**Remote-controlled humanoid toy robot**

**Who and why**
Children from six want a robot friend that drives, turns and seems to walk, talks, and can be posed between drives. Parents want it to survive rough hands and run on cells from the kitchen drawer.

**What it does**
- Glides forward at 0.15 m/s or more, and spins on the spot.
- Its legs visibly stride while it moves.
- Head and arms are posed by hand and stay put.
- Eyes light up; it speaks and sings.

**Targets**
- Height 240 to 300 mm. At most 175 mm wide with arms down, and 120 mm front to back at full stride.
- Under 500 g with cells.
- Rated 4.5 V, 3 W. One hour of ordinary play on replaceable household cells.
- Stands on a 5° slope, whichever way the arms are swung.
- Takes a 20 N push at a fist or sole, against the end of any joint's travel, without damage.
- White with red accents; the colour must not scratch off.

**Must work with**
- Our existing handset: infrared, 38 kHz carrier.
- Standard IEC cells.

**Environment and standards**
- Dry indoor floors and short carpet.
- EN 71-1 and EN IEC 62115. Cells are reached only with a tool, and the fastener stays with the toy. One cell put in backwards must not be charged by the others. A jammed drive must not overheat.

**Volume**
- 200,000 a year.

**Maker**
We are a mid-sized toy firm with moulding, decorating, sewing and assembly lines, and regular suppliers of die castings, pressings, springs, turned and headed parts, circuit boards, motors, foam and packaging.

## Design

**What the play asks for**

Driving is a light duty. At the 500 g limit, a 5° slope plus a rolling drag of a tenth of the weight needs 4.9 N × 0.19 = 0.9 N, or 10 mN·m at an 11 mm wheel radius. Handling is the heavy duty. A 20 N push at a fist is 20 × 90 = 1.8 N·m at the shoulder. A push at a sole acts 91 mm below the knee. These cases size the stops, pivots and shafts.

**Striding without hip motors**

A true walker must bring its weight over one foot at each step. With the feet 59 mm apart and the mass about 120 mm up, that is a lean of 14° each time, with driven hips and ankles. It is slow, and it falls when nudged. Stiff legs on wheels are safe, but do not stride.

I put a driven wheel pair in each foot and let the legs swing passively. Both motors together make the robot glide, opposed they spin it, and pulsed in turn they push one foot past the other. A roller under each toe carries the front, 51 mm ahead of the drive axle.

Each thigh is 52 mm long, and a link of equal length behind it forms a parallelogram that keeps the sole flat. A rocker in the pelvis joins the two thighs, so one goes back as the other goes forward. Both then lean equally and the hips stay level. At ±10° each foot moves 52 × sin 10° = 9 mm.

Body weight tends to spread the legs. About 220 g above the knees gives 2.2 N × 52 × sin 10° = 20 N·mm at the hips, or 4 N at the rocker's spring. The 0.5 mm wire spring gives about 6.7 N when centred: 2 N/mm × 3.35 mm.

**A gear motor inside a foot**

A motor lying across the foot would need no crown gear. But can, boss and shaft take about 36 mm, or 40 with the shell's walls, and the shin above the wheels is about 37 mm wide, apart from its ankle discs. I stand a size 130 motor upright in the calf, where there is room, and turn the drive with a crown gear.

The steps are 10 to 24, 10 to 30, 10 to 30 and 10 to 28: 60.5 to 1. At 9,000 rpm the wheels turn at 149 rpm, and π × 22 mm × 149 gives 0.17 m/s. Each axle gives 25 mN·m rated, against the 10 needed by the whole robot. On the floor the tyres slip first: about 1.2 N on one foot's wheels, at a friction of 0.8, passes only 11 mN·m. If a child holds a wheel, the stalled axle gives 70 mN·m, or 10 N at the last mesh. Acetal teeth 2.2 mm wide then see about 10 / (2.2 × 0.5 × 0.3) = 30 MPa. The controller stops a motor that takes over 0.4 A for half a second.

**Hips that take a child's push**

The thighs hang on one 5 mm steel shaft, the links on a 4 mm shaft behind it. A 20 N push at the sole puts 20 × 91 / 10.8 = 169 N in the link, since link and thigh are 10.8 mm apart at the end of the swing. The thigh's peg, 7.5 mm below the hip, meets the end of a slot in the pelvis with 20 × 52 / 7.5 = 139 N. Taken at right angles, these put √(169² + (139 − 20)²) = 207 N on the hip shaft.

That shaft sees 207 × 10.7 / 12.3 = 180 MPa. The link shaft sees 169 × 13.1 / 6.3 = 350 MPa. Bolt steel hardened to class 8.8 yields at 640 MPa, but the order must call for that, as soft wire may bend. The plastic is less comfortable: the pelvis's side walls alone would bear the shafts over 1.3 mm, at about 44 MPa, near the yield of ABS. A boss inside the wall, round each hole, makes that 2.6 mm, and the link shaft then presses with 169 × (1 + 13.1 / 32.6) / (4 × 2.6) = 23 MPa.

The bosses run down to the pelvis's sloping lower wall, so that the mould's core can draw upward. The slot for the thigh's peg crosses the hip boss, and there the rocker turns. The rocker reaches 14.3 mm to each side and the bosses stand 14.8 mm out, so it drops in between them.

**Joints that stay where they are put**

Ratchets hold well but click into fixed poses, and a bare plastic friction fit loosens with wear. Neck, shoulders, arm spread and elbows each use a rubber ring of 1.5 mm cord, squeezed by a fifth to a quarter in a moulded bore. A level arm of about 25 g, with its mass 50 mm out, needs 12 mN·m. I expect about 60 from the shoulder ring. Moulded lugs and stops limit each range.

**Cells, board and wires**

Three 1.5 V cells give 4.5 V. AA cells would last longer, but add about 35 g high in the back and 4 mm of depth. AAA cells fit across the back at an 11.2 mm pitch. Ordinary play takes about 0.45 A, so an hour needs 0.45 Ah, close to what an alkaline AAA gives at that current.

Each plus contact lies 0.5 mm behind moulded guides, so a reversed cell stops on plastic. The door hooks in by two tongues and has a captive M2 screw in a brass insert.

One board behind the chest holds controller, amplifier, two motor bridges, power switch and infrared receiver, whose lens looks out through a 3.2 mm hole. A step-up converter keeps the logic alive when the motors pull the cells down. Motor leads run up through knee and thigh, and cross into the pelvis through 8 mm holes that pass their plugs. Cells, speaker, eyes and motors have plugs of different pitch. The two motor plugs are alike, and swapping them would swap left and right, so one needs another keying before release.

**Shells for 200,000 a year**

This volume pays for injection moulds throughout. ABS is tough, takes tapping screws and glue, and can be plated for the button. Polypropylene would survive drops too, but glues badly and creeps under press fits.

Head, torso, arms and legs are half shells with walls mostly 1.6 mm thick and 1.5° of draft on the skins. Shin and foot are one moulding, since the parallelogram makes an ankle joint needless. Where a journal stands behind a visible skin, it is six 1 mm fins round a screw boss, so that the skin does not sink. Red pieces are moulded in red, with no paint to scratch.

Gears, links, rollers, rocker and shoulder stubs are acetal, for low friction. The tyres are TPE. Shafts and axles are headed from wire, with knurled seats where they grip. Contacts are stamped and springs coiled. Motors, screws, pins, rings, speaker and plugs are bought.

**Closing it up, and opening it again**

Each gearbox is loaded in one half, closed, and given its wheels. It goes into the outer shin half with rollers, toe dome and thigh, and the inner half is screwed on. Spring, rocker and link shaft go into the pelvis, then both legs, then the hip shaft, which also keeps the rocker down. A glued thigh pad covers the shaft's head. Pelvis, arms and head are laid into the torso front, the leads are plugged in, and the back closes with four screws.

Cell and speaker leads have slack, so the back opens by 70 mm for repair. The price of the clean hip is that either leg comes off only after the left pad is prised away and the shaft pulled out of its press fit.

**Check against the brief**

- Size: met. 270 mm high (240 to 300), 155 wide with arms down (at most 175), and 89 + 18 = 107 deep at full stride (at most 120).
- Mass: to be tested; the estimate is 420 g.
- Speed: 0.17 m/s at the motor's rated speed; to be tested on tired cells.
- Spin and stride: the drives and linkage provide both; pulse timing is to be tested on carpet.
- Rating: 4.5 V met. Ordinary play takes 0.45 × 4.5 = 2.0 W. Both motors at rated torque would take 0.9 A, or 4.1 W. So the controller also stops both motors when together they take over 3 / 4.5 − 0.2 = 0.47 A for half a second, the 0.2 A being for everything else. But for such short peaks, that gives (0.47 + 0.2) × 4.5 = 3.0 W, the limit itself, so 3 W isn't shown yet: the 0.2 A must be measured at full volume, and the cut-out lowered to suit. Carpet runs must show that play goes on.
- One hour of play: to be tested, with little reserve. Hard driving, held to 3 W or 0.67 A, shortens it to 0.45 / 0.67 = 0.67 h, or 40 minutes at best.
- Slope: to be tested. A small roller in each heel, 13.5 mm behind the drive axle, should hold it to about 11° backward, arms back. Forward, with the mass 30 mm behind the toe rollers and level arms taking 6 of that, atan(24 / 126) gives 11° too. Rolling away is open: there is no brake, so gear drag must hold 4.1 N × sin 5° × 11 mm = 4 mN·m with the motors off.
- Posing: to be tested, as ring friction varies with grease and wear.
- 20 N push: to be tested. The pelvis's shaft holes, at 23 MPa, stay at about half the yield of ABS; the arm stops also need proving, first by working out the stress in the shoulder's lug under 1,800 / 9 = 200 N.
- Colour: met for white and red, which are moulded through; the wear of the button's chrome is to be tested.
- Lights, sound and handset: provided for; infrared range is to be tested.
- Standards: tool access, captive screw, reversed-cell guard and jam cut-out are built in; compliance is to be tested.
- Volume: the chosen processes suit 200,000 a year, but mould cavities and assembly time have yet to be worked out.

The drive has no seals, so carpet fluff can reach the axles. Short carpet therefore stays open: runs on it must show whether the axles need guards, and whether the feet, with 1.8 mm under the gearbox, drag and must be raised. A plain skid at the heel, 0.6 mm above the floor, would drag on carpet. A 7 mm roller on a 2 mm pin takes its place at the same height, and costs 3 mm of heel.

design.py (build123d, millimetres) builds the pieces and their assembly, and ends with product, the parts list, where each made piece names the folder of its shop programs. Its other words: bodies: what moves as one, the first standing still; joins: how the copies of a body hold; joints: a tree, each at 0 in the pose drawn; stops: copies that meet at the end of a range; loops: pins that close a linkage; couples: gears, screws, belts and cables; rolls: how it runs on the floor; springs: their two ends; cables: drawn only; order: each copy with the way it comes from, and how far; show: about six seconds of the product at work; along: threaded on before the wire is fixed; window: a spring in windows of both bodies; yearly: how many are made in a year; spec: the ratings, loads, sizes and flows of such a product; drives: what moves each axis. Part 1 of 3:

FILE: design.py
"""Remote-controlled humanoid toy robot, 270 high: moulded ABS half shells, a gear motor in each foot, three AAA cells."""

import math
from bisect import bisect
from functools import cache
from itertools import accumulate

from build123d import *


# Left and right are the robot's own. Each shell is drawn with its seam in XY, Y up and the mould's pull along Z:
# +Z is the front of head, torso and upper arm, and the outer side of a left forearm or leg, whose X points back.
FRONT, REAR = 1, -1
OUTER, INNER = 1, -1
LEFT, RIGHT = 1, -1
CONVEX, CONCAVE = 1, -1

# Mouldings
WALL = 1.6
RIB, FIN = 1.2, 1
CORNER_R, ROOT_R = WALL / 2, WALL / 4  # inside corners between walls; roots of bosses and ribs
RELIEF, LINE_W, GROOVE_LINE_W = 0.6, 0.8, 1.3  # depth of panel lines and recesses; width of square and of V-shaped lines
SKIN_DRAFT, DRAFT, SHUT_OFF = 1.5, 0.6, 3  # degrees: outer skins; bosses, ribs and bores; edges of windows
PLAY, GRIP, LEAD_IN = 0.2, 0.03, 0.3  # running fits; press fits, before a knurl adds 0.2; the chamfers of their mouths
CLOSE_PLAY = 0.1  # in the hips and leg links
FAR = 40  # past any skin

# Screw bosses for tapping screws 2.3 x 8 and 2.3 x 10
SCREW_D, SCREW_L, SCREW_HEAD_D = 2.3, 8, 4.4
TORSO_SCREW_L = 10
PILOT_D, PILOT_L, CLEAR_D = 1.9, 10.5, 2.5  # the pilot hole narrows to 1.7
BOSS_D, SOCKET_D, SOCKET_DEPTH = 5, 5.15, 1
WELL_D, WELL_BOSS_D, WELL_FLOOR = 4.8, 7.1, 1.5
DOWEL_D, DOWEL_BOSS_D, DOWEL_L = 2, 3.8, 2.5
# Friction joints: an O-ring in a groove, squeezed 20 to 23% by the bore round it
CORD, GROOVE_W = 1.5, 2
PIVOT_BORE, SPREAD_GROOVE_D = 7.4, 5.2  # knee, elbow and spread turn on a screw boss
JOURNAL_D, JOURNAL_BORE, JOURNAL_GROOVE_D, JOURNAL_HOLE = 12.1, 12.4, 10, 7  # neck and shoulders
SEAT_T = 1.5  # the ribs that their O-rings run in

# Skeleton
HIP_Z, THIGH_L, LEG_X = 143, 52, 29.5
HEAD_Z = 244  # the ears' axis
SHOULDER_X, SHOULDER_Y, SHOULDER_TILT = 30.3, 64, 18  # middle of the torso's shoulder face, above the hip
SPREAD_OUT, UPPER_ARM_L = 14, 36
NECK_RANGE, SWING_RANGE, SPREAD_RANGE, ELBOW_RANGE, HIP_RANGE = 30, (-45, 135), 30, 70, 10  # their stops are sized for 20 N at a fist or foot and 0.45 N m on the head
STRIDE = 4
SWING = {LEFT: 0, RIGHT: 14}
SPREAD = {LEFT: 0, RIGHT: 2}
ELBOW = {LEFT: 18, RIGHT: 10}

# Head. Rows steer a skin: height, half width, depth to the rear, depth to the front. Depths
HEAD_ROWS = ((-21.3, 13.5, 13, 12), (-19.3, 19, 17, 18), (-13, 23.8, 22, 22), (-2, 23.8, 24, 23.5), (11, 24, 24, 23), (18.5, 20.5, 20, 19.5), (24.6, 13, 13, 12.5), (25.9, 6, 6, 6), (26, 2, 2, 2))
HEAD_FULL = 0.69
FACE = ((0, 3.2, 33), (14.7, 9.3, 1), (19.2, 5.7, 1), (18.8, -12.4, 3), (11.5, -18.2, 16))  # half outline: x, y, corner radius
BROW_Y, BROW_D = 15, 11
EYE_X, EYE_Y, EYE_D = 10.3, -2.3, 8
EAR_D, EAR_X, EAR_TOP = 25, 24, 27.4
EAR_DOME_D, EAR_STEP = 17, 1.2
EAR_FLANGE_D, EAR_TAB_W, EAR_SEAT_X = 27.6, 20.8, 20.8  # the flange is cut back to two tabs at the seam, where the head is widest
EAR_POSTS = tuple((x, y) for x in (-17.9, 17.9) for y in (-7, 7))  # back up the ears' flanges
HEAD_SCREWS, HEAD_DOWELS = ((-12, -13.2, 7.5), (12, -13.2, 7.5)), ((0, 20),)
EYE_BOARD, EYE_BOARD_Z, BOARD_T = (32, 14), 12.5, 1.6
EYE_SCREW, EYE_PEG = (0, -4), (0, 2.2)
EYE_PADS, WIRE_GRIP, GRIP_POST_D = ((-5.2, -7), (5.2, -7)), ((-2, -15), (2, -15)), 2.3  # the leads are pressed between two posts
LENS_TOP, LENS_FLANGE_D = 22.3, 10
NECK_SEAT_Y, NECK_FLANGE_D, NECK_LUG_D, STOP_T = 74.4, 17, 3, 2.2  # the seat's underside, above the hip
NECK_RING_Y, NECK_HOLE = NECK_SEAT_Y + SEAT_T / 2, 5.4

# Torso, from the hip axis. Depths
BELLY_ROWS = ((9.5, 19, 20, 22), (11.5, 26.5, 20.3, 22.3), (17, 31.2, 20.6, 22.6), (23, 27.7, 21, 23.2), (30, 28, 21, 24), (43, 28.5, 21, 24.5))
CHEST_ROWS = ((28, 29.7, 22, 24.7), (33, 32, 22.3, 25.7), (43.5, 36, 22.5, 27.5), (52, 34.5, 22.5, 27.5), (64, 33, 22.5, 26), (73, 30, 20.5, 21.5), (77.5, 23, 17, 17.5), (79.4, 15, 14, 14))
TORSO_FULL = 0.82
TORSO_BOTTOM, TORSO_TOP = BELLY_ROWS[0][0], CHEST_ROWS[-1][0]
CHEST_EDGE = ((0, 41.3, 30), (19, 31.9, 3), (45, 29, 0), (45, 90, 0))  # half outline of the chest plate
SHOULDER_FLAT, SHOULDER_BEVEL = 13.5, 35
CHEST_LINE = ((5, 49.5, 0), (14.6, 51.1, 2.5), (18.6, 58.2, 2.5), (27.5, 61.3, 0))
FLANK_LINES = (((22.5, 33.5, 0), (28, 44, 0)), ((21.8, 30, 0), (21.8, 21, 8), (24, 16.5, 0)))
CHEST_BEVEL = ((-22, 31.4, 0), (-19, 31.7, 5), (0, 41.1, 30), (19, 31.7, 5), (22, 31.4, 0))
COLLAR = ((0, 62.8, 24), (11.5, 67.1, 0.6), (18.5, 82, 0))  # half outline
COLLAR_BACK, COLLAR_PROUD, COLLAR_PEGS = 11, 0.5, ((-6, 69), (6, 69))
BUCKLE = ((7.4, -4.6, 0.6), (12.8, 0.3, 0.6), (12.8, 10.4, 0))  # half outline
BUCKLE_Z, BUCKLE_CROWN_R, BUCKLE_DISC_Y, BUCKLE_DISC_D = (18.9, 21.8), 70, 4.4, 10.6
VENT_AT, VENT_SIZE, VENT_ANGLE = (20, 15.4), (4.4, 2.2), -45
BUTTON_Y, BUTTON_D, BUTTON_TOP = 48, 12.5, 28.5
SENSOR_Y, SENSOR_D = 32, 3.2
RECEIVER_SIZE, RECEIVER_LENS_R, RECEIVER_Z = (5, 7, 2.8), 2, 21.8  # its face stands just behind the skin
RECEIVER_PITCH, RECEIVER_LEGS_Y, LEG_HOLE_D = 2.54, SENSOR_Y - 6, 0.9
PELVIS_ROWS = ((-16, 13, -13.5, 13.5), (-9.5, 17.6, -18.5, 18), (9.2, 18, -19, 18.6))  # height, half width, rear, front
PELVIS_CORNER, PELVIS_ARCH_R = 5, 60

# Inside the torso
WAIST_POSTS = ((-19.3, 18.7, 8.5), (19.3, 18.7, 8.5))  # each clamps an ear of the pelvis between its two halves, on a pin
WAIST_PIN_D, WAIST_WEB = 2.2, 3.2
WAIST_SCREW_X, WAIST_SCREW_LEVEL = 11.5, 10.5  # their wells open in the battery bay, clear of the free cell springs
WAIST_SCREWS = tuple((math.copysign(WAIST_SCREW_X, x), y, WAIST_SCREW_LEVEL) for x, y, _ in WAIST_POSTS)
COLLAR_SCREWS = ((-13, 71.5, 9.5), (13, 71.5, 9.5))
TORSO_SCREWS = (*COLLAR_SCREWS, *WAIST_SCREWS)
STUB_FLANGE_D, STUB_LUG, STUB_SQUARE, STUB_HEAD_D = 15, (10.3, 4.5), 10, 14
STUB_FLANGE_X, STUB_HEAD_X, STUB_RING_X, STUB_END_X = (-3.6, -2), (2.2, 3.6), -7.6, -9.8  # along the swing axis from the shoulder face
BUTTON_FLANGE_D, BUTTON_SEAT_Z, BUTTON_KEY_R, BUTTON_TRAVEL = 15.6, 23.5, 8.2, 0.3
BUTTON_FLOAT = 0.35  # between flange and seat, so that a tall switch is never held down
SWITCH_SIZE, SWITCH_HIGH, PLUNGER_D = (6, 6, 3.5), 5, 3.5
BOARD_X, BOARD_Y, BOARD_Z, BOARD_SCREWS = 19.5, (22, 67), 15, ((-15, 44), (15, 44))
PH, XH, ZH = ((5.9, 4.5, 6), 8, 2), ((7.4, 5.75, 7), 9.8, 2.5), ((4.5, 3.5, 4.5), 5.6, 1.5)  # JST, 2 poles: the socket's size, the height with its plug, the pitch
PICOBLADE = ((4.25, 3.2, 4.2), 5.7, 1.25)  # Molex, 2 poles
SOCKETS = {"right motor": (-13.5, 26), "left motor": (13.5, 26), "cells": (-13.5, 35), "speaker": (13.5, 62.5), "eyes": (0, 63.5)}
SERIES = {"right motor": PH, "left motor": PH, "cells": XH, "speaker": PICOBLADE, "eyes": ZH}  # each kind of lead has its own pitch, and fits no other kind's socket
SPEAKER_Y, SPEAKER_D, SPEAKER_Z, SPEAKER_RIM, MAGNET_D = 55.5, 28, (-9.4, -4.2), 2.2, 14
CLAMP_SCREWS, CLAMP_Z, CLAMP_PRELOAD = ((-11, 38.5), (11, 38.5)), -3.8, 0.3
GRILLE, GRILLE_W = ((59, 11), (61.5, 10), (64, 8), (66.4, 4.5)), 1.2  # height and half length of each slot
CELL_D, CELL_L, CELL_PITCH = 10.3, 44.3, 11.2  # IEC R03 (AAA)
BAY_X, BAY_Y, BAY_Z = 25, (15, 48.6), (-12.5, -24.5)
CELL_Y, CELL_Z = sum(BAY_Y) / 2, -17.9
DIVIDER_HALF, DIVIDER_H = 20, 4  # ribs between the cells keep each in line, so that a reversed one stops on the guide beside its plus contact
CONTACT_T, CONTACT_W, CONTACT_H, CONTACT_TAB, TAB_HOLE, DIMPLE = 0.4, 8.8, 10.8, (2.4, 5), (1, 3.7), (3, 0.7)
TAB_BEND_R, TAB_SLOT, END_TAB_Y = 0.4, 1, -2.7  # each tab passes a slot in the bay's floor and is bent over behind it
BRIDGE_CONTACT, END_CONTACT = (CELL_PITCH + CONTACT_W, (-CELL_PITCH / 2, CELL_PITCH / 2), 0, False), (CONTACT_W, (0,), END_TAB_Y, True)  # width, dimples, tab's place, hole for a lead
BAY_WALL = WALL - 0.1
TAB_BEND = CONTACT_H / 2 + BAY_WALL + 0.05 - TAB_BEND_R  # from the plate's middle to where the bend starts
TAB_ARC = math.pi / 2 * (TAB_BEND_R + CONTACT_T / 2)
CELL_SPRING = dict(wire=0.5, outer=5.6, active_coils=3, free_length=7.5, fitted_length=2 * (BAY_X - CONTACT_T) - DIMPLE[1] - CELL_L)
DOOR_SCREW, DOOR_SINK, DOOR_TONGUES, DOOR_TONGUE_W = (0, 54.2), 1.9, (-12, 12), 7
DOOR_SCREW_SIZE, DOOR_SCREW_HEAD, SHANK_D, SHANK_L, KEEPER_D = (2, 8), (4, 1.6), 1.4, 5, 1.65  # a captive M2 screw: its thin shank slides in the door's hole
INSERT_D, INSERT_L, INSERT_Z, INSERT_BOSS_D = 3, 4, -19, 6.5

# Hip mechanism
SHAFT_D, SHAFT_HALF, SHAFT_HEAD, SHAFT_TIP = 5, 36.4, (6.4, 1.2), (4.5, 7.2)  # the knurled tip is thinner than the bores that it passes
LINK_AT, LINK_D, LINK_SHAFT_L, LINK_PIN_L = (12, -6), 4, 68, 16  # behind and below hip and knee
SHAFT_BOSS_X = 14.8  # inner faces of the bosses that double the shafts' bearing length in the pelvis
LINK_COLLAR_X, LINK_COLLAR, LINK_SEAT = 17.75, (5.6, 1), (4.1, 2.9)  # the collar stops on the pelvis's left wall, which grips the knurled seat
LINK_EYE_D, LINK_EYE_T, LINK_BAR = 7.4, 4.4, (4.4, 4)
PEG_R, PEG_D, PEG_W, PEG_END_X = 7.5, 4.2, 7.6, 12  # the thigh's oval peg, under the hip axis
HIP_WIRE_AT, HIP_WIRE_D = (-9.2, 0.5), 8  # passes a motor's plug
PELVIS_LUG_HALF, PELVIS_FLANGE_X, PELVIS_FLANGE_Z, PELVIS_EAR_TOP = 10, 21.5, (13.1, 14.9), 21.7
PELVIS_PAD_L, PELVIS_PAD_TOP = 4, 15.1  # on each flange, behind the ear: the waist post bears on it
ROCKER_ARM, ROCKER_SIZE, ROCKER_Z, ROCKER_TOP = 13.3, (28.6, 17), (-9, -6), -2.75  # the hip shaft, just over its hub, keeps it on its post
FORK_X, FORK_W, JAW_R, JAW_PLAY = 11.3, 8.8, 4, 0.06
ROCKER_POST_D, ROCKER_HUB_D = 8, 10.6
KEEL_RIBS, KEEL_FLAT, KEEL_FALL = (-3.3, 0, 3.3), 10, 2  # level under the rocker, and falling toward the walls
CENTRING_X, CENTRING_Z, CENTRING_WINDOW = 8.4, -11.1, 10
BLADE_L, BLADE_END_Z, BLADE_SLOT = 2.4, -13.3, 2.6
ROCKER_TURN = math.degrees(math.atan(PEG_R * math.sin(math.radians(STRIDE)) / ROCKER_ARM))
CENTRING_SPRING = dict(wire=0.5, outer=3.6, active_coils=9, free_length=13, fitted_length=CENTRING_WINDOW - 0.35)

# Shoulder cap, from the spread axis. Rows: place along the swing axis, bottom, top, depth
CAP_ROWS = ((-13.7, -12.3, 12.3, 13), (-9, -13.3, 13, 15), (0, -13.7, 14.1, 15.5), (7.5, -12.7, 13.6, 14.6), (11.8, -7.5, 11.3, 12.3), (13.3, -3, 6, 10))
CAP_FULL = (0.9, 0.6)
CAP_RIM = ((-7.2, 10.8, 1.6), (-7.2, -5.4, 5.7), (10.1, -5.4, 7.2), (10.1, 16, 0), (6.6, 16, 0), (6.6, -1.4, 4.3), (-3.4, -1.4, 3.8), (-3.4, 10.8, 1.6))  # the raised rim round its panel
CAP_RIM_R, CAP_BAND_X = 1, -9.8
CAP_SLOT = ((-7.7, -20, 0), (20, -20, 0), (20, 5.3, 0), (-7.7, 5.3, 0))
CAP_SCREWS, THRUST_D = ((0, 0, 4.4),), 9.2
SPREAD_LUG, SPREAD_POST_R, CAP_DOWEL = (10.2, 3.2), 12.3, (-10.3, -9.4)
# Upper arm, from the spread axis
BALL_R, BALL_FACE_R, BALL_HALF = 10, 8.2, 7.6
ARM_NECK_ROWS = ((-20, 7, 7.1, 7.1), (-3, 6.8, 7.1, 7.1))
CUFF_ROWS = ((-28, 10.5, 10.7, 6.2), (-25, 10.7, 10.8, 11), (-16, 11, 11, 11), (-15, 10.2, 10.2, 10.2))
CUFF_FULL = 0.72
CUFF_DIMPLE = (-27.5, -14, 5)  # a round-nosed flute: from, to, radius
TONGUE_R, TONGUE_HALF = 7, 3.7
ARM_SCREWS, ARM_DOWELS = ((0, -21.6, 0),), ((0, -10),)
ELBOW_LUG = (9.3, 25)  # radius, and degrees from the seam to its stop face
# Forearm, from the elbow. Rows: height, front, back, depth to the inner side, depth to the outer side
FOREARM_ROWS = ((-54, -10.3, 10.3, 5, 3.6), (-49.5, -12.7, 12.7, 9, 11), (-40, -13, 13, 11.5, 14.5), (-29, -13, 13, 11.5, 14.6), (-22, -12.5, 12.5, 10.3, 14.5), (-12, -11.5, 11.5, 7.4, 14.3), (3, -11.3, 11.3, 6.1, 14))
FIST_ROWS = ((-53.1, -9.8, 9.8, 12.3, 5), (-49.5, -11.9, 11.9, 14.3, 5), (-42, -12.2, 12.2, 14.6, 5), (-33.5, -12.2, 12.2, 10.5, 5), (-24, -10.2, 10.2, 7, 5))
FOREARM_FULL, FIST_FULL = 0.8, 0.92
FOREARM_SEAM = TONGUE_HALF + PLAY  # the seam lies this far inside the arm's middle
FOREARM_TOP = ((-14, -5.6), (14, 1.4))  # the top face falls toward the front
ELBOW_DISC_R, ELBOW_RING_R, ELBOW_DISC = 7.4, 4.4, {OUTER: 14.8, INNER: 7}
WRIST_EDGE = ((0, -35), (11, -28.7))  # depth, height
FOREARM_LINE_Y, KNUCKLE_Y, FINGER_LINES = -12.8, -46, (-5.6, 0, 5.6)
FOREARM_PLATE = ((-8.8, -14, 0), (-8.8, -37, 4), (8.8, -37, 4), (8.8, -14, 0))
FOREARM_MARK, MARK_DEPTH = ((-1.8, -32.3), (-4.4, -30.5)), 0.2  # depth, height
THUMB = ((-1, -33.5, 0), (-1, -37.5, 0), (5, -36.6, 2), (12, -40.6, 2), (17, -39, 0), (17, -35, 0), (10.5, -27.5, 0))  # depth, height, radius
THUMB_PROUD, THUMB_END_X = 2.4, -6.6
CURL = ((5.3, -37.9), (2.3, -40.7), (7.5, -44.7))  # depth, height
FOREARM_SCREWS, FOREARM_DOWELS = ((0, 0, 3.9), (0, -21, 3.6)), ((0, -43),)  # the first is the elbow's pivot

# Thigh, from the hip axis. Depths fore and aft
THIGH_ROWS = ((-49.5, -19, 19, 16.4, 15.3), (-32, -19, 19, 16, 14.8), (-18.5, -19, 19, 15.7, 13.8), (-12, -19, 19, 11.1, 12.8), (-4, -18.5, 18.5, 11.1, 11.2), (4.5, -15.5, 15.5, 11, 8.5), (10, -9, 9, 6.5, 4.3), (11, -3.5, 3.5, 2.2, 1.6))
THIGH_FULL, THIGH_BEVEL = 0.8, 1.2
KNEE_TONGUE = ((-14.3, -44, 0), (-14.3, -56, 3), (-9, -60, 3), (6.5, -60, 3), (6.5, -44, 0))
KNEE_HALF, KNEE_DISC_R, KNEE_DISC = 8.8, 9, {OUTER: 16.7, INNER: 17.8}
PAD = ((5.5, 3.8, 4), (7.8, -19.5, 8), (12, -26, 3), (9, -29.5, 3))  # half outline
PAD_PROUD, PAD_EDGE_R, PAD_PEGS, PAD_LINES = 3.9, 2, ((0, -8), (0, -26.5)), (-0.2, -14.6)
THIGH_SCREWS = ((0, -19.5, 3), (0, -34.5, 4))
HIP_BOSS_D, KNEE_HUB_D = 9.2, 10.6

# Shin and foot, from the floor under the knee. Depths fore and aft
KNEE_Y = HIP_Z - THIGH_L
SHIN_ROWS = ((37.5, -14, 29, 15.5, 19), (41, -15, 30.5, 17, 20.2), (54, -15.5, 30, 17, 19.8), (68, -17, 26.5, 17, 17.4), (79, -19, 22, 17, 16.5), (87.5, -19.7, 20, 16.8, 16.1), (89.5, -18, 18.5, 15.3, 14.6))
SHIN_FULL = 0.82
FOOT_ROWS = ((3, -44.5, 40.8, 20, 21.5), (7.5, -47, 42, 22.3, 24), (19, -46.5, 41, 21.7, 23), (22, -43.5, 39, 20.3, 21.3), (35, -38.5, 33, 17, 17))
FOOT_FULL, FOOT_CREST = (0.64, 0.96), 0.29
FOOT_TOP = ((-55, -5, 0), (50, -5, 0), (50, 33.3, 0), (-20, 33.3, 20), (-55, 29.6, 0))
TOE_FACET, TOE_FACET_SWEEP = ((-44, 21.4, 0), (-55, 21.4, 0), (-55, 14.8, 0), (-48.2, 14.8, 0)), 4  # the ledge dips toward the toe's middle
KEEL, KEEL_HALF = ((-42, 2, 0.5), (38.5, 2, 0.5), (38.5, 4, 0), (-42, 4, 0)), 9.5  # ends under the heel roller's pin
INSTEP_ROWS = ((27, -22.5, 2, 10.5, 10.5), (36, -19.5, 2, 9.5, 9.5), (44, -16.8, 2, 8.2, 8.2), (48, -13.5, 2, 6.5, 6.5))
ANKLE_ROWS = ((26, -9, 30.5, 14, 14), (43, -9, 28, 13.5, 13.5))
ANKLE_AT, ANKLE_R, ANKLE_DISC = (12, 34), 9.5, {OUTER: 24, INNER: 20.8}  # ornaments: shin and foot are one moulding
SCOOPS = (((-11, 63), (6, 69)), ((-10.5, 47.5), (3, 53.5)))
SCOOP_W, COVER_RING_R = 5, 5.5
SHIN_SLOT_Y, SHIN_SLOT_Z = (52, 67), 3.8
DOME_AT, DOME_D, DOME_HIGH, DOME_TILT = (-29.3, 32.3), 15, 5.4, 6
DOME_FLANGE_D, DOME_FLANGE_Z, DOME_STEM = 17, (-2.85, -1.85), 4.2
SHIN_SCREWS = ((0, KNEE_Y, 5.8), (-9.8, 43, 4.5), (-39, 15.2, 6), (-14, 11, 12.8), (29.7, 26.3, 4.2))  # the first is the knee's pivot
ROLLER_D, ROLLER_W, ROLLER_X, ROLLER_PIN_L = 12, 14, -29, 20
HEEL_D, HEEL_W, HEEL_AT = 7, 8, (35.5, 4.1)  # a roller 0.6 above the floor, which stops a backward fall
LEAD_GRIP = ((-6.4, 75.7), (-6.4, 79.7))  # the motor's leads are pressed between two posts


def around(r, degrees, centre=(0, 0)):
    return centre[0] + r * math.cos(math.radians(degrees)), centre[1] + r * math.sin(math.radians(degrees))


# Foot drive, 60.5 to 1
MODULE, SHIFT, BACKLASH = 0.5, 0.3, 0.1
PINION_TEETH, CROWN_TEETH, WHEEL_TEETH, OUTPUT_TEETH = 10, 24, 30, 28
PIN_D, PIN_L, AXLE_L = 2, 14, 29
AXLE_D, GEAR_SEAT_D, AXLE_COLLAR_D, AXLE_BOSS_D = 2.5, 2.7, 3.6, 5  # stepped, so that no knurl passes through a bore that it would score
WHEEL_D, HUB_D, WHEEL_W, WHEEL_Z, TYRE_STRETCH = 22, 16, 5, 9.4, 0.5
AXLE_AT, MESH_ANGLES = (22, WHEEL_D / 2), (150, 120, 100)  # from the axle to each next pin
THIRD_AT = around(MODULE * (OUTPUT_TEETH + PINION_TEETH) / 2, MESH_ANGLES[0], AXLE_AT)
SECOND_AT = around(MODULE * (WHEEL_TEETH + PINION_TEETH) / 2, MESH_ANGLES[1], THIRD_AT)
CROWN_AT = around(MODULE * (WHEEL_TEETH + PINION_TEETH) / 2, MESH_ANGLES[2], SECOND_AT)
GEAR_W, GEAR_L, SECOND_Z, THIRD_Z, OUTPUT_Z = 2, 4.7, 1.4, -1.1, -3.5  # each Z is the gear's outer face
OUTPUT_W = 2.2
CROWN_Z, CROWN_FLOAT = (-0.9, 2.15, 3.3, 4.5), 0.05  # pinion's end, tips, roots, back; the gap at its back
CROWN_TOOTH = ((6, 0.38, 1.2), (7, 0.18, 1.5))  # at each end: radius, width at the tip and at the root
MOTOR_SIZE, MOTOR_NOSE, MOTOR_TAIL, MOTOR_SHAFT_L, TERMINAL_X, MOTOR_EDGE_R = (20, 15, 25), (6, 1.6), (10, 2), 9.5, 7.5, 0.5  # size 130
PINION_L, PINION_END_R = 4.4, 5.3
MOTOR_X, MOTOR_Y = CROWN_AT[0], CROWN_AT[1] + PINION_END_R + MOTOR_SHAFT_L
BOX_WALL, BOX_HALF, BOX_CORNER_R = 1.3, 7.6, 0.65
BOX_SIDE, BOX_TOP = MOTOR_SIZE[0] / 2 + 0.15 + BOX_WALL, MOTOR_Y + MOTOR_SIZE[2] + 0.2 + BOX_WALL
BOX = ((MOTOR_X - BOX_SIDE, 5.3, 2.5), (13, 5.3, 1), (18, 1.8, 4), (26.2, 1.8, 4), (31.3, 7, 4), (31.3, 15, 4), (24.6, 25, 1), (24.6, 45, 2.5), (MOTOR_X + BOX_SIDE, 49, 0.7), (MOTOR_X + BOX_SIDE, BOX_TOP, 2.2), (MOTOR_X - BOX_SIDE, BOX_TOP, 2.2))
BOX_SCREWS, BOX_PEGS, BOX_PEG_D = ((1.6, 11.4, -1.9), (20.6, 31, -1.9)), ((-0.5, 19), (7, 66), (20, 43)), 2.8
WIRE_D = 0.9  # 28 AWG


def tan(degrees):
    return math.tan(math.radians(degrees))


def centred(rows):
    """Rows of a skin that is the same to the left and right."""
    return tuple((y, -half, half, rear, front) for y, half, rear, front in rows)


def both_sides(half):
    """An outline from its +X half."""
    return (*half, *((-x, y, r) for x, y, r in half[::-1] if x))


def oblong(x0, x1, y0, y1, r=0):
    return (x0, y0, r), (x1, y0, r), (x1, y1, r), (x0, y1, r)


def steered(rows, steps=24):
    """Points of the smooth curve that the rows steer: it starts and ends on them, and rounds each corner between."""
    joints = [rows[0], *([(p + q) / 2 for p, q in zip(a, b)] for a, b in zip(rows[1:-2], rows[2:-1])), rows[-1]]
    spans = zip(joints, rows[1:-1], joints[1:])
    return [[(1 - t) ** 2 * p + 2 * t * (1 - t) * q + t * t * r for p, q, r in zip(*span)] for span in spans for t in (k / steps for k in range(steps))] + [rows[-1]]


def between(points, keys, at):
    """The point that belongs to the key at, on the straight line between its neighbours."""
    at = min(max(at, keys[0]), keys[-1])
    k = min(bisect(keys, at), len(keys) - 1)
    return [p + (q - p) * (at - keys[k - 1]) / (keys[k] - keys[k - 1]) for p, q in zip(points[k - 1], points[k])]


def evenly(profile, steps=24):
    """Rows at even steps along the profile: a loft through uneven sections bulges."""
    run = [0, *accumulate(math.dist(a, b) for a, b in zip(profile, profile[1:]))]
    return [between(profile, run, run[-1] * k / steps) for k in range(steps + 1)]


def inset_row(profile, y, inset):
    """The row at height y of the skin that lies by inset inside the profile."""
    heights, touched = [row[0] for row in profile], []
    for across, along in (around(inset, angle) for angle in range(-90, 91, 5)):
        _, x0, *others = between(profile, heights, y + along)
        touched.append([size - across for size in (-x0, *others)])
    x0, *others = ((min if inset >= 0 else max)(sizes) for sizes in zip(*touched))
    return y, -x0, *others


@cache
def skin(rows, side, inset=0, full=0.8, crest=0.5, ruled=False):
    """One half of a link as a solid on the seam, lofted along Y through rows (y, x0, x1, depth to -Z, depth to +Z).
    full: 0.55 gives an elliptic section, 1 a nearly square one; crest: where between x0 and x1 it is deepest; ruled: creased at each row."""
    profile = rows if ruled else steered(rows)
    low, high = rows[0][0], rows[-1][0]
    k0, k1 = full if isinstance(full, tuple) else (full, full)
    knot, lean, sections = k0 * crest / (k0 * crest + k1 * (1 - crest)), tan(SKIN_DRAFT), []
    for station in rows if ruled else evenly(profile):
        way = 1 - 2 * (station[0] - low) / (high - low)  # both ends lean in, for draft
        y, x0, x1, *depths = inset_row(profile, station[0] + way * inset, inset) if inset else station
        top, depth = x0 + crest * (x1 - x0), depths[side > 0]
        poles = ((x0, 0), (x0 + lean * k0 * depth, k0 * depth), (top + k0 * (x0 - top), depth), (top + k1 * (x1 - top), depth), (x1 - lean * k1 * depth, k1 * depth), (x1, 0))
        sections.append(Wire(Edge.make_bspline([(x, y + way * lean * z, side * z) for x, z in poles], [0] * 4 + [knot] * 2 + [1] * 4, 3)))
    sheet = Shell.make_loft(sections, ruled)
    chords = [Edge.make_line(end @ 0, end @ 1) for end in (sections[0], sections[-1])]
    ends = [Face(Wire([*end.edges(), chord])) for end, chord in zip((sections[0], sections[-1]), chords)]
    seam = Face(Wire([*(edge for edge in sheet.edges() if abs((edge @ 0.5).Z) < 1e-4), *chords]))
    return Solid(Shell([*sheet.faces(), *ends, seam]))


def contour(corners, z=0, grow=0, closed=True):
    """A wire at height z through corners (x, y, radius), moved outward by grow."""
    points = [Vector(x, y, z) for x, y, _ in corners]
    hand = math.copysign(1, sum(a.cross(b).Z for a, b in zip(points, points[1:] + points[:1])))
    runs = []
    for before, point, after, (_, _, r) in zip(points[-1:] + points, points, points[1:] + points[:1], corners):
        a, b = (point - before).normalized(), (after - point).normalized()
        point += Vector(a.Y + b.Y, -a.X - b.X) * (hand * grow / (1 + a.dot(b)))
        r = r and max(r + grow * math.copysign(1, hand * a.cross(b).Z), 0.2)
        half = math.radians(a.get_angle(b)) / 2
        runs.append((point - a * r * math.tan(half), point + (b - a).normalized() * r * (1 / math.cos(half) - 1), point + b * r * math.tan(half)) if r else (point,))
    edges = []
    for run, following in zip(runs, runs[1:] + runs[:1]):
        if len(run) > 1:
            edges.append(Edge.make_three_point_arc(*run))
        edges.append(Edge.make_line(run[-1], following[0]))
    return Wire(edges if closed else edges[:-1])


def drafted(corners, z0, z1, grow=0, draft=DRAFT):
    """An outline drawn from z0 to z1; it narrows by the draft on the way, or widens if that is negative."""
    return Solid.make_loft([contour(corners, z0, grow), contour(corners, z1, grow - abs(z1 - z0) * tan(draft))], ruled=True)


def stroke(points, width, r=0):
    """The outline of a line of that width."""
    points = [Vector(*p) for p in points]
    ways = [(b - a).normalized() for a, b in zip(points, points[1:])]
    shifts = [Vector(a.Y + b.Y, -a.X - b.X) * (width / 2 / (1 + a.dot(b))) for a, b in zip(ways[:1] + ways, ways + ways[-1:])]
    return [(p.X, p.Y, r) for p in [*(p + s for p, s in zip(points, shifts)), *[p - s for p, s in zip(points, shifts)][::-1]]]


def post(at, d, z0, z1, draft=DRAFT):
    """A round boss or hole that is d across at z0 and widens by the draft toward z1."""
    plane, length = Plane((*at[:2], z0), x_dir=(0.6, 0.8, 0), z_dir=(0, 0, z1 - z0)), abs(z1 - z0)
    return Solid.make_cone(d / 2, d / 2 + length * tan(draft), length, plane) if draft else Solid.make_cylinder(d / 2, length, plane)


def lead_in(at, d, mouth, inward):
    """The chamfer at the mouth of a hole that is d across and runs from there along Z by the sign of inward."""
    return post(at, d - 0.2, mouth + inward * (LEAD_IN + 0.1), mouth - inward * 0.02, 45)


def block(x0, x1, y0, y1, z0, z1):
    return Solid.make_box(abs(x1 - x0), abs(y1 - y0), abs(z1 - z0), Plane((min(x0, x1), min(y0, y1), min(z0, z1))))


def turned(profile, axis=Axis.Z, side=0):
    """A profile (radius, place along the axis, corner radius) turned about the axis; with side, only the half on that side of the seam."""
    profile = [(*p, 0)[:3] for p in profile]
    radial = Vector(1, 0, 0) if abs(axis.direction.X) < 1e-6 else Vector(-axis.direction.Y, axis.direction.X, 0)
    plane = Plane(axis.position, x_dir=radial, z_dir=radial.cross(axis.direction))
    start = plane.location * Face(contour(profile))
    return Solid.revolve(start if side in (0, math.copysign(1, axis.direction.cross(radial).Z)) else start.rotate(axis, 180), 180 if side else 360, axis)


def disc(at, r, z0, z1, inset=0, draft=2):
    """A round cover from z0 with a rounded rim at its face z1."""
    way = math.copysign(1, z1 - z0)
    r, z1 = r - inset, z1 - way * inset
    return turned(((0, z0), (r + abs(z1 - z0) * tan(draft), z0), (r, z1, max(1.2 - inset, 0.3)), (0, z1)), Axis((*at, 0), (0, 0, 1)))


def relief(below, outlines, side, start=1):
    """What lies over a sunk skin inside the outlines: taken from a shell, it leaves panel lines and recesses."""
    return [solid for outline in outlines for solid in (drafted(outline, side * start, side * FAR, draft=-0.3) - below).solids()]


def on_skin(form, side, at, over=0):
    """The point of the form's skin above at, raised by over."""
    depth = max(side * point.Z for point, _ in form.find_intersection_points(Axis((at.X, at.Y, 0), (0, 0, 1))))
    return Vector(at.X, at.Y, side * (depth + over))


def groove(form, corners, side, width=GROOVE_LINE_W, depth=RELIEF):
    """The tool that cuts a V-shaped panel line through corners (x, y, radius) into the form's skin."""
    path, sections = contour(corners, closed=False), []
    steps = max(round(path.length / 1.5), 3)
    for at, way in ((path @ (k / steps), path % (k / steps)) for k in range(steps + 1)):
        left, right = (on_skin(form, side, at + Vector(-way.Y, way.X) * (hand * width * 0.75), depth / 2) for hand in (1, -1))
        sections.append(Wire.make_polygon([left, on_skin(form, side, at, -depth), right, right + (0, 0, side * width), left + (0, 0, side * width)]))
    return Solid.make_loft(sections)


def ring_line(at, r, top, side):
    """The tool that cuts a round panel line into a cover's face."""
    return turned(((r - 0.5, side * (top - RELIEF)), (r + 0.5, side * (top - RELIEF)), (r + 1.1, side * top), (r - 1.1, side * top)), Axis((*at, 0), (0, 0, 1)))


def recess(form, below, corners, side, bevel=RELIEF):
    """The tool that sinks a panel with bevelled edges from the form's skin to the skin below."""
    draped = lambda grow, skin_, over: Wire([Edge.make_spline([on_skin(skin_, side, edge @ (k / 4), over) for k in range(5)]) for edge in contour(corners, 0, grow).edges()])
    level = lambda grow, z: Wire([Edge.make_spline([edge @ (k / 4) for k in range(5)]) for edge in contour(corners, side * z, grow).edges()])
    return Solid.make_loft([level(-bevel, 1), draped(-bevel, below, -0.25), draped(bevel, form, 0.25), level(bevel, FAR)], ruled=True) - below


def rim_bore(d, start, end, side):
    """Half a bore along Y in the seam; its far end leans, for the mould's halves to shut on."""
    return turned(((0, start), (d / 2, start), (d / 2, end), (0, end)), Axis.Y, side) & drafted(oblong(-d, d, start - d, end), -side, side * d, draft=SHUT_OFF)


def creases(solid, way=CONVEX, on=None):
    """A solid's sharp convex or concave edges away from the seam; with on, only those where that body meets it."""
    sides = {}
    for face in solid.faces():
        for edge in face.edges():
            sides.setdefault(edge, []).append((face.normal_at(edge @ 0.5), edge % 0.5))
    sharp = [edge for edge, faces in sides.items() if way * faces[0][0].cross(faces[-1][0]).dot(faces[0][1]) > 0.25 and abs((edge @ 0.5).Z) > 0.01]
    return ShapeList(edge for edge in sharp if on is None or on.distance_to(edge @ 0.5) < 0.01)


def rounded(form, rooted=(), corners=None):
    """A hollow with its corners rounded, less bosses and ribs that each have a fillet at the root."""
    with BuildPart() as hollow:
        add(form)
        fillet(creases(hollow.part).filter_by(corners or (lambda edge: True)), CORNER_R)
        for feature in rooted:
            add(feature, mode=Mode.SUBTRACT)
            fillet(creases(hollow.part, on=feature), ROOT_R)
    return hollow.part


def room(form, features, openings=()):
    """The hollow of a half shell: the form inside its wall and the openings in its rim, less the bosses and ribs that stand in it."""
    with BuildPart() as hollow:
        add(form)
        if openings:
            add(openings)
        add(features, mode=Mode.SUBTRACT)
    return hollow.part


# Screws (x, y, level of the joint) enter through a well in the -Z half and bite in the +Z half, whose boss pilots in a socket.


def screw_bosses(screws, side, end=FAR):
    return [post(s, BOSS_D, s[2] - SOCKET_DEPTH, end) if side > 0 else post(s, WELL_BOSS_D, s[2], -end) for s in screws]


def past_seam(screws, side):
    """The ends of the bosses that reach into the other half."""
    return screw_bosses([s for s in screws if side * (s[2] - SOCKET_DEPTH * (side > 0)) < 0], side, 0)


def pilot_hole(at, mouth, end):
    return post(at, PILOT_D, mouth, end, -DRAFT)


def tie(at, width, side):
    """A rib from a boss to the wall on its +X side."""
    return drafted(oblong(at[0], at[0] + 8, at[1] - width / 2, at[1] + width / 2), 0, side * FAR, draft=-DRAFT)


def finned(at, d, z0, z1):
    """Six fins round a boss: a journal or thrust face, d across, with no thick wall behind the skin."""
    fin = post((0, 0), d, z0, z1) & drafted(oblong(-d, d, -FIN / 2, FIN / 2), z0, z1, draft=-DRAFT)
    return [Pos(*at[:2]) * Rot(0, 0, angle) * fin for angle in (0, 60, 120)]


def screw_holes(screws, side):
    holes = []
    for s in screws:
        tip, head = s[2] - SOCKET_DEPTH, s[2] - SOCKET_DEPTH - WELL_FLOOR
        if side > 0:
            holes.append(pilot_hole(s, tip, tip + PILOT_L))
        else:
            holes += [post(s, SOCKET_D, tip, s[2], 0), lead_in(s, SOCKET_D, s[2], -1), post(s, CLEAR_D, head, tip, 0), post(s, WELL_D, head, -FAR)]
    return holes


def dowel_bosses(dowels, side):
    return [post(at, DOWEL_BOSS_D, 0, side * FAR) for at in dowels]


def dowel_pins(dowels):
    return [post(at, DOWEL_D - 0.2, -DOWEL_L, 0, 1) for at in dowels]


def dowel_holes(dowels):
    return [tool for at in dowels for tool in (post(at, DOWEL_D, -DOWEL_L - 0.5, 0, 0), lead_in(at, DOWEL_D, 0, -1))]


def stop_angle(lug_r, lug_d, post_r, post_d):
    """Degrees between a round lug and a round post that touch, each at its radius from the axis."""
    return math.degrees(math.acos((lug_r**2 + post_r**2 - ((lug_d + post_d) / 2) ** 2) / (2 * lug_r * post_r)))


def spur_outline(teeth):
    """Involute teeth of 20 degrees, the first on +X. Pinions are shifted outward, wheels as far inward."""
    shift, pitch = (SHIFT if teeth == PINION_TEETH else -SHIFT) * MODULE, MODULE * teeth / 2
    base, root, tip = pitch * math.cos(math.radians(20)), pitch + shift - 1.25 * MODULE, pitch + shift + MODULE
    involute = lambda r: math.degrees(math.sqrt((r / base) ** 2 - 1) - math.acos(base / r))
    half = lambda r: math.degrees((math.pi * MODULE / 4 + shift * tan(20) - BACKLASH / 4) / pitch) + involute(pitch) - involute(max(r, base))
    edges = []
    for k in range(teeth):
        at = 360 * k / teeth
        up, down = ([around(r, at + way * half(r)) for r in (root, pitch + shift / 2, tip)] for way in (-1, 1))
        edges += [Edge.make_three_point_arc(*up), Edge.make_line(up[2], down[2]), Edge.make_three_point_arc(*down[::-1]), Edge.make_line(down[0], around(root, at + 360 / teeth - half(root)))]
    return Face(Wire(edges))


# The links' outer forms. With an inset each gives the room inside.


@cache
def head_form(side, inset=0):
    return skin(centred(HEAD_ROWS), side, inset, HEAD_FULL)


def shoulder_place(hand):
    """The torso's shoulder face, with X along the swing axis."""
    return Pos(hand * SHOULDER_X, SHOULDER_Y) * Rot(0, 0, 90 - hand * (90 - SHOULDER_TILT))


@cache
def chest_form(side, inset=0):
    bevel = (-inset - FAR * tan(SHOULDER_BEVEL), side * (SHOULDER_FLAT + FAR), 0)
    face = ((-inset + tan(1), -side, 0), (-inset - SHOULDER_FLAT * tan(1), side * SHOULDER_FLAT - inset / 3, 0), bevel, (20, bevel[1], 0), (20, -side, 0))
    with BuildPart() as chest:
        add(skin(centred(CHEST_ROWS), side, inset, TORSO_FULL))
        add(drafted(both_sides(CHEST_EDGE), -side, side * FAR, -inset, 1), mode=Mode.INTERSECT)
        add([shoulder_place(hand) * Rot(90, 0, 0) * drafted(face, -25, 25, draft=0) for hand in (LEFT, RIGHT)], mode=Mode.SUBTRACT)
    return chest.part


def belly_form(side, inset=0):
    return skin(centred(BELLY_ROWS), side, inset, TORSO_FULL)


@cache
def torso_form(side, inset=0):
    return chest_form(side, inset) + belly_form(side, inset)


@cache
def pelvis_form(inset=0):
    """Drawn upright, Z up from the hip axis and Y to the rear."""
    (z0, *bottom), (z1, *bend), (z2, *top) = PELVIS_ROWS
    rows = ((z0 + inset - 0.1, bottom, inset / 2), (z1 + inset / 3, bend, inset), (z2, top, inset))
    arch = Solid.make_cylinder(PELVIS_ARCH_R - inset, 2 * FAR, Plane((0, -FAR, z0 + PELVIS_ARCH_R), z_dir=(0, 1, 0)))
    return Solid.make_loft([contour(oblong(-half, half, -front, -rear, PELVIS_CORNER), z, -less) for z, (half, rear, front), less in rows], ruled=True) & arch


@cache
def cap_form(side, inset=0):
    rows = tuple((x, -y1, -y0, depth, depth) for x, y0, y1, depth in CAP_ROWS)
    return skin(rows, side, inset, CAP_FULL[::-1]).rotate(Axis.Z, -90)


@cache
def upper_arm_form(side, inset=0):
    ball = ((0, 0), (BALL_R - inset, 0), (BALL_R - inset - 0.2, side * BALL_HALF / 2, 8), (BALL_FACE_R - inset * 0.8, side * (BALL_HALF - inset), 0.6), (0, side * (BALL_HALF - inset)))
    with BuildPart() as form:
        add(turned(ball))
        add(skin(centred(ARM_NECK_ROWS), side, inset, CUFF_FULL, ruled=True))
        add(skin(centred(CUFF_ROWS), side, inset, CUFF_FULL, ruled=True))
    return form.part


@cache
def forearm_form(side, inset=0):
    (x0, y0), (x1, y1) = FOREARM_TOP
    with BuildPart() as form:
        add(skin(FOREARM_ROWS, side, inset, FOREARM_FULL))
        add(drafted(((x0, y0, 0), (x1, y1, 0), (x1, 10, 0), (x0, 10, 0)), -side, side * 20, inset, -1), mode=Mode.SUBTRACT)
        if side == INNER:
            (d0, y0), (d1, y1) = WRIST_EDGE
            below = ((d0 - (d1 - d0), 2 * y0 - y1, 0), (2 * d1 - d0, 2 * y1 - y0, 0), (2 * d1 - d0, -70, 0), (d0 - (d1 - d0), -70, 0))
            add(Rot(0, 90, 0) * drafted(below, -20, 20, inset, 0), mode=Mode.SUBTRACT)
            add(skin(FIST_ROWS, side, inset, FIST_FULL))
        add(disc((0, 0), ELBOW_DISC_R, 0, side * ELBOW_DISC[side], inset, 1))
    return form.part


@cache
def thigh_form(side, inset=0):
    y, x0, *sizes = THIGH_ROWS[0]
    bevel = tuple((y + THIGH_BEVEL + rise, x0 - out, *(size + out for size in sizes)) for rise, out in ((-2, -2), (3, 3), (70, 3)))
    with BuildPart() as form:
        add(skin(THIGH_ROWS, side, inset, THIGH_FULL))
        if not inset:
            add(skin(bevel, side, 0, THIGH_FULL, ruled=True), mode=Mode.INTERSECT)
        add(post((0, -THIGH_L), 2 * (KNEE_DISC_R + 0.6 + inset), side * (KNEE_HALF - inset), side * FAR), mode=Mode.SUBTRACT)
        add(drafted(KNEE_TONGUE, 0, side * (KNEE_HALF - inset), -inset, 1))
    return form.part


@cache
def shin_form(side, inset=0):
    with BuildPart() as form:
        add(skin(FOOT_ROWS, side, inset, FOOT_FULL, FOOT_CREST, True))
        add(drafted(FOOT_TOP, -side, side * FAR, -inset, SKIN_DRAFT), mode=Mode.INTERSECT)
        add(drafted(TOE_FACET, -side, side * FAR, inset * 0.8, -TOE_FACET_SWEEP), mode=Mode.SUBTRACT)
        add(skin(ANKLE_ROWS, side, inset, 0.97, ruled=True))
        add(skin(SHIN_ROWS, side, inset, SHIN_FULL))
        add(skin(INSTEP_ROWS, side, inset, 0.88))
        add(disc(ANKLE_AT, ANKLE_R - 0.5, 0, side * ANKLE_DISC[side], inset, 6))
        add(disc((0, KNEE_Y), KNEE_DISC_R, 0, side * KNEE_DISC[side], inset, 0.8))
    return form.part


# Head


def ear_axis(hand):
    return Axis((0, 0, 0), (hand, 0, 0))


def head_openings(side):
    """The seats of the ears and the bore of the neck."""
    r, flange = EAR_D / 2 + 0.1, EAR_FLANGE_D / 2 + 0.15
    seat = ((0, 18.6), (flange, 18.6), (flange, EAR_SEAT_X), (r, EAR_SEAT_X + 0.05), (r, EAR_X + 1), (0, EAR_X + 1))
    bore = ((0, -31), (NECK_HOLE / 2, -31), (NECK_HOLE / 2, -18), (0, -18))
    beside_tabs = block(-FAR, FAR, -FAR, FAR, side * (EAR_TAB_W / 2 + 0.15), side * FAR) - Solid.make_cylinder(r, 2 * FAR, Plane.YZ.offset(-FAR))
    return [*(turned(seat, ear_axis(hand), side) - beside_tabs for hand in (LEFT, RIGHT)), turned(bore, Axis.Y, side)]


def eye_holes():
    return [post((x, EYE_Y), EYE_D + 0.1, LENS_TOP + 1, EYE_BOARD_Z) for x in (-EYE_X, EYE_X)]


def head_half(side):
    seat, top = NECK_SEAT_Y + HIP_Z - HEAD_Z, TORSO_TOP + HIP_Z - HEAD_Z
    ring, flange, r, groove = NECK_RING_Y + HIP_Z - HEAD_Z, NECK_FLANGE_D / 2, JOURNAL_D / 2, JOURNAL_GROOVE_D / 2
    neck = ((0, seat - 2.3), (flange, seat - 2.05), (flange, seat - 0.35), (groove, ring - GROOVE_W / 2), (groove, ring + GROOVE_W / 2), (r, ring + GROOVE_W / 2), (r, top + 1), (0, top + 1))
    ear_boss = ((0, 17), (EAR_D / 2 + 2.6, 17), (EAR_D / 2 + 1.1, EAR_X - 0.1), (0, EAR_X + 0.3))
    inside = [*screw_bosses(HEAD_SCREWS, side), *dowel_bosses(HEAD_DOWELS, side), *(post(at, 2.6, 0, side * FAR) for at in EAR_POSTS)]
    if side == FRONT:
        inside += [post((x, EYE_Y), EYE_D + 2.8, EYE_BOARD_Z + RIB + 0.15, FAR, SKIN_DRAFT) for x in (-EYE_X, EYE_X)]
        inside += [post(at, GRIP_POST_D, 0, FAR) for at in WIRE_GRIP]
        inside += [post(EYE_SCREW, BOSS_D, EYE_BOARD_Z, FAR), post(EYE_PEG, 3.4, EYE_BOARD_Z, FAR), post(EYE_PEG, DOWEL_D, EYE_BOARD_Z - 2, EYE_BOARD_Z, 0)]
    with BuildPart() as head:
        add(head_form(side))
        add([turned(neck, Axis.Y, side), *(turned(ear_boss, ear_axis(hand), side) for hand in (LEFT, RIGHT))])
        add(room(head_form(side, WALL), inside, head_openings(side)), mode=Mode.SUBTRACT)
        if side == FRONT:
            lug = ((-NECK_LUG_D / 2, r, 0), (NECK_LUG_D / 2, r, 0), (NECK_LUG_D / 2, flange + NECK_LUG_D / 2, 1.45), (-NECK_LUG_D / 2, flange + NECK_LUG_D / 2, 1.45))
            add(Rot(90, 0, 0) * drafted(lug, 0.5 - seat, 2 - seat, draft=0))  # the neck's stop lug
            add(dowel_pins(HEAD_DOWELS))
            add(recess(head_form(side), head_form(side, RELIEF), both_sides(FACE), side, 0.45), mode=Mode.SUBTRACT)
            add(recess(head_form(side), head_form(side, RELIEF / 2), oblong(-BROW_D / 2, BROW_D / 2, BROW_Y - 4.5, BROW_Y + 4.5, 4.2), side, 0.4), mode=Mode.SUBTRACT)
            add(eye_holes(), mode=Mode.SUBTRACT)
            add(pilot_hole(EYE_SCREW, EYE_BOARD_Z, EYE_BOARD_Z + SCREW_L + 0.5), mode=Mode.SUBTRACT)
        else:
            add(past_seam(HEAD_SCREWS, side))
            add(dowel_holes(HEAD_DOWELS), mode=Mode.SUBTRACT)
        add(screw_holes(HEAD_SCREWS, side), mode=Mode.SUBTRACT)
    return head.part


def make_head_front():
    return head_half(FRONT)


def make_head_rear():
    return head_half(REAR)


def make_ear_cap():
    """Along Z from the back of its flange."""
    r, flange, top, dome = EAR_D / 2, EAR_FLANGE_D / 2, EAR_TOP - EAR_SEAT_X + RIB, EAR_DOME_D / 2
    ring = top - EAR_STEP
    with BuildPart() as ear:
        with BuildSketch(Plane.XZ):
            with BuildLine():
                outside = ((dome - 0.7, top - 0.5), (dome, ring), (r - 1.3, ring - 0.1), (r - 0.15, ring - 1.2), (r, RIB - 0.1), (flange, RIB - 0.1), (flange, 0))
                inside = ((r - 1.3, 0), (r - 1.5, ring - 1.9), (r - 2, ring - 1.4), (dome - 0.6, ring - 1.3), (dome - 1.3, top - 1.8))
                Polyline(*outside, *inside)
                TangentArc((0, top - 1.4), inside[-1], tangent=(1, 0))
                Line((0, top - 1.4), (0, top))
                TangentArc((0, top), outside[0], tangent=(1, 0))
            make_face()
        revolve(axis=Axis.Z)
        with BuildSketch():  # leaves the two tabs
            Circle(flange + 1)
            Circle(r, mode=Mode.SUBTRACT)
            Rectangle(EAR_TAB_W, 2 * FAR, mode=Mode.SUBTRACT)
        extrude(amount=RIB, mode=Mode.SUBTRACT)
    return ear.part

def make_eye_lens():
    """A cup over the LED; its flange is trapped between the eye board and the face."""
    r, top = EYE_D / 2, LENS_TOP - EYE_BOARD_Z
    with BuildPart() as lens:
        with BuildSketch(Plane.XZ):
            with BuildLine():
                Polyline((r - 0.05, top - 1), (r + 0.05, RIB), (LENS_FLANGE_D / 2, RIB), (LENS_FLANGE_D / 2, 0), (r - 1.1, 0), (r - 1.25, top - 1.6), (0, top - 1.4), (0, top))
                TangentArc((0, top), (r - 0.05, top - 1), tangent=(1, 0))
            make_face()
        revolve(axis=Axis.Z)
    return lens.part


def make_eye_board():
    with BuildPart() as board:
        with BuildSketch():
            with Locations((0, EYE_Y)):
                RectangleRounded(*EYE_BOARD, 2)
            with Locations(EYE_SCREW):
                Circle(CLEAR_D / 2, mode=Mode.SUBTRACT)
            with Locations(EYE_PEG):
                Circle((DOWEL_D + PLAY) / 2, mode=Mode.SUBTRACT)
        extrude(amount=BOARD_T)
    return board.part


# Torso


def torso_openings(side):
    """The bores for neck and shoulders, and the notch that takes the pelvis."""
    half, (ledge, top) = PELVIS_ROWS[-1][1] + PLAY / 2 + PELVIS_LUG_HALF * tan(SHUT_OFF), PELVIS_FLANGE_Z
    notch = ((half, TORSO_BOTTOM - 1, 0), (half, ledge - CORNER_R - 0.1, 0), (half + WALL, ledge + CORNER_R - 0.1, 0), (half + WALL, top, 0))  # its chamfer clears the fillet under the pelvis's flange
    openings = [rim_bore(JOURNAL_BORE, NECK_SEAT_Y - 1, TORSO_TOP + 1, side), drafted(both_sides(notch), 0, side * (PELVIS_LUG_HALF + PLAY), draft=SHUT_OFF)]
    openings += [shoulder_place(hand) * Rot(0, 0, -90) * rim_bore(JOURNAL_BORE, STUB_END_X - 0.2, 1, side) for hand in (LEFT, RIGHT)]
    if side == FRONT:
        openings.append(drafted(oblong(-BUCKLE[1][0] - PLAY, BUCKLE[1][0] + PLAY, TORSO_BOTTOM - 1.3, ledge - 0.7), BUCKLE_Z[0], 0, draft=-SHUT_OFF))
    return openings


def shoulder_ribs(side):
    """The shoulders' inner bearings."""
    rib = oblong(STUB_RING_X - SEAT_T / 2, STUB_RING_X + SEAT_T / 2, -10.5, 10.5, ROOT_R)
    return [shoulder_place(hand) * drafted(rib, 0, side * FAR, draft=-DRAFT) for hand in (LEFT, RIGHT)]


def torso_seats(side):
    """The neck's seat and the ledges under the pelvis's flanges."""
    half = NECK_FLANGE_D / 2
    seats = [drafted(oblong(-half, half, NECK_SEAT_Y, NECK_SEAT_Y + SEAT_T), 0, side * FAR, draft=-DRAFT)]
    for hand in (LEFT, RIGHT):
        seats.append(drafted(oblong(hand * (half - FIN), hand * half, NECK_SEAT_Y, TORSO_TOP + 2), 0, side * FAR, draft=-DRAFT))
        seats.append(drafted(oblong(hand * PELVIS_ROWS[-1][1], hand * FAR, TORSO_BOTTOM - 1, PELVIS_FLANGE_Z[0] - 0.1), 0, side * FAR, draft=-DRAFT))
    return seats


def mirrored(points):
    return [(-x, *rest) for x, *rest in points]


def button_hole():
    return post((0, BUTTON_Y), BUTTON_D + 0.3, BUTTON_TOP, BUTTON_SEAT_Z)


def sensor_funnel():
    """Opens the sensor's hole inward, round the receiver's lens."""
    return post((0, SENSOR_Y), SENSOR_D - 0.2, RECEIVER_Z + RECEIVER_LENS_R - 0.2, RECEIVER_Z - 0.5, 40)


def ear_gaps():
    """Between the halves of each waist post, for the pelvis's ear."""
    return [post(s, WELL_BOSS_D + 0.4, s[2] - SOCKET_DEPTH, s[2] + SOCKET_DEPTH, 0) for s in WAIST_POSTS]


def waist_bosses(end=FAR):
    """The rear half of each waist post, which holds the pelvis's flange down, with a web to the screw's boss beside it."""
    web = lambda x0, x1, y, level: drafted(oblong(x0, x1, y - WAIST_WEB / 2, y + WAIST_WEB / 2), level - SOCKET_DEPTH, -end, draft=-DRAFT)
    return [web(s[0], *p) + screw_bosses((s, p), REAR, end) for s, p in zip(WAIST_SCREWS, WAIST_POSTS)]


def make_torso_front():
    stop_x = NECK_FLANGE_D / 2 * math.sin(math.radians(NECK_RANGE)) + NECK_LUG_D / 2
    rooted = [*shoulder_ribs(FRONT), *screw_bosses((*TORSO_SCREWS, *WAIST_POSTS), FRONT), *(post(at, BOSS_D, BOARD_Z, FAR) for at in BOARD_SCREWS)]
    inside = [*torso_seats(FRONT), post((0, BUTTON_Y), BUTTON_D + 3, BUTTON_SEAT_Z + BUTTON_FLOAT, FAR)]
    inside += [post((0, BUTTON_Y + BUTTON_KEY_R), DOWEL_D, BUTTON_SEAT_Z - 2, FAR)]  # keeps the button upright
    inside += [drafted(oblong(hand * stop_x, hand * (stop_x + STOP_T), NECK_SEAT_Y - 2.3, NECK_SEAT_Y + 1), 6.7, FAR, draft=-DRAFT) for hand in (LEFT, RIGHT)]  # neck stops
    with BuildPart() as buckle:
        add(drafted(both_sides(BUCKLE), *BUCKLE_Z, draft=3))
        with Locations((0, 0, BUCKLE_Z[1] - BUCKLE_CROWN_R)):
            Cylinder(BUCKLE_CROWN_R, FAR, rotation=(90, 0, 0), mode=Mode.INTERSECT)
        dish = ((0, -0.35), (BUCKLE_DISC_D / 4, -0.55, 8), (BUCKLE_DISC_D / 2 - 0.6, -1.2), (BUCKLE_DISC_D / 2, 0.1), (0, 0.1))
        add(Pos(0, BUCKLE_DISC_Y, BUCKLE_Z[1]) * turned(dish), mode=Mode.SUBTRACT)
    vent = [around(way * VENT_SIZE[0] / 2, VENT_ANGLE, VENT_AT) for way in (-1, 1)]
    chest, belly, pair = skin(centred(CHEST_ROWS), FRONT, 0, TORSO_FULL), belly_form(FRONT), lambda corners: (corners, mirrored(corners))
    with BuildPart() as torso:
        add(torso_form(FRONT))
        add(room(rounded(torso_form(FRONT, WALL), rooted), inside), mode=Mode.SUBTRACT)
        add(torso_openings(FRONT), mode=Mode.SUBTRACT)
        add(relief(skin(centred(CHEST_ROWS), FRONT, RELIEF, TORSO_FULL), [both_sides(COLLAR)], FRONT, COLLAR_BACK), mode=Mode.SUBTRACT)
        add([groove(form, path, FRONT) for form, line in ((chest, CHEST_LINE), (chest, FLANK_LINES[0]), (belly, FLANK_LINES[1])) for path in pair(line)], mode=Mode.SUBTRACT)
        add([groove(chest, CHEST_BEVEL, FRONT, 2.6, 1.4), *(recess(belly, belly_form(FRONT, RELIEF), outline, FRONT, 0.4) for outline in pair(stroke(vent, VENT_SIZE[1])))], mode=Mode.SUBTRACT)
        add(buckle.part)
        add([button_hole(), post((0, SENSOR_Y), SENSOR_D, BOARD_Z, FAR, 0), sensor_funnel(), *ear_gaps()], mode=Mode.SUBTRACT)
        add([post(at, DOWEL_D + 0.1, BOARD_Z, FAR, 0) for at in COLLAR_PEGS], mode=Mode.SUBTRACT)
        for s in WAIST_POSTS:  # cored, with a seat for the pin
            mouth = s[2] + SOCKET_DEPTH
            add([pilot_hole(s, s[2], s[2] + PILOT_L), post(s, CLEAR_D, mouth + DOWEL_L + 0.5, mouth, 0), lead_in(s, CLEAR_D, mouth, 1)], mode=Mode.SUBTRACT)
        add([*screw_holes(TORSO_SCREWS, FRONT), *(pilot_hole(at, BOARD_Z, BOARD_Z + SCREW_L + 1.5) for at in BOARD_SCREWS)], mode=Mode.SUBTRACT)
    return torso.part


def bay(grow=0):
    """The battery bay: three AAA cells lie across the back."""
    return drafted(oblong(-BAY_X, BAY_X, *BAY_Y, grow and CORNER_R), BAY_Z[0] + grow, -FAR, grow, -DRAFT)


def contact_places():
    """For each contact: the bay's end, its middle's height and its width."""
    return [(end, CELL_Y + end * rise, width) for end in (LEFT, RIGHT) for rise, width in ((CELL_PITCH / 2, CELL_PITCH + CONTACT_W), (-CELL_PITCH, CONTACT_W))]
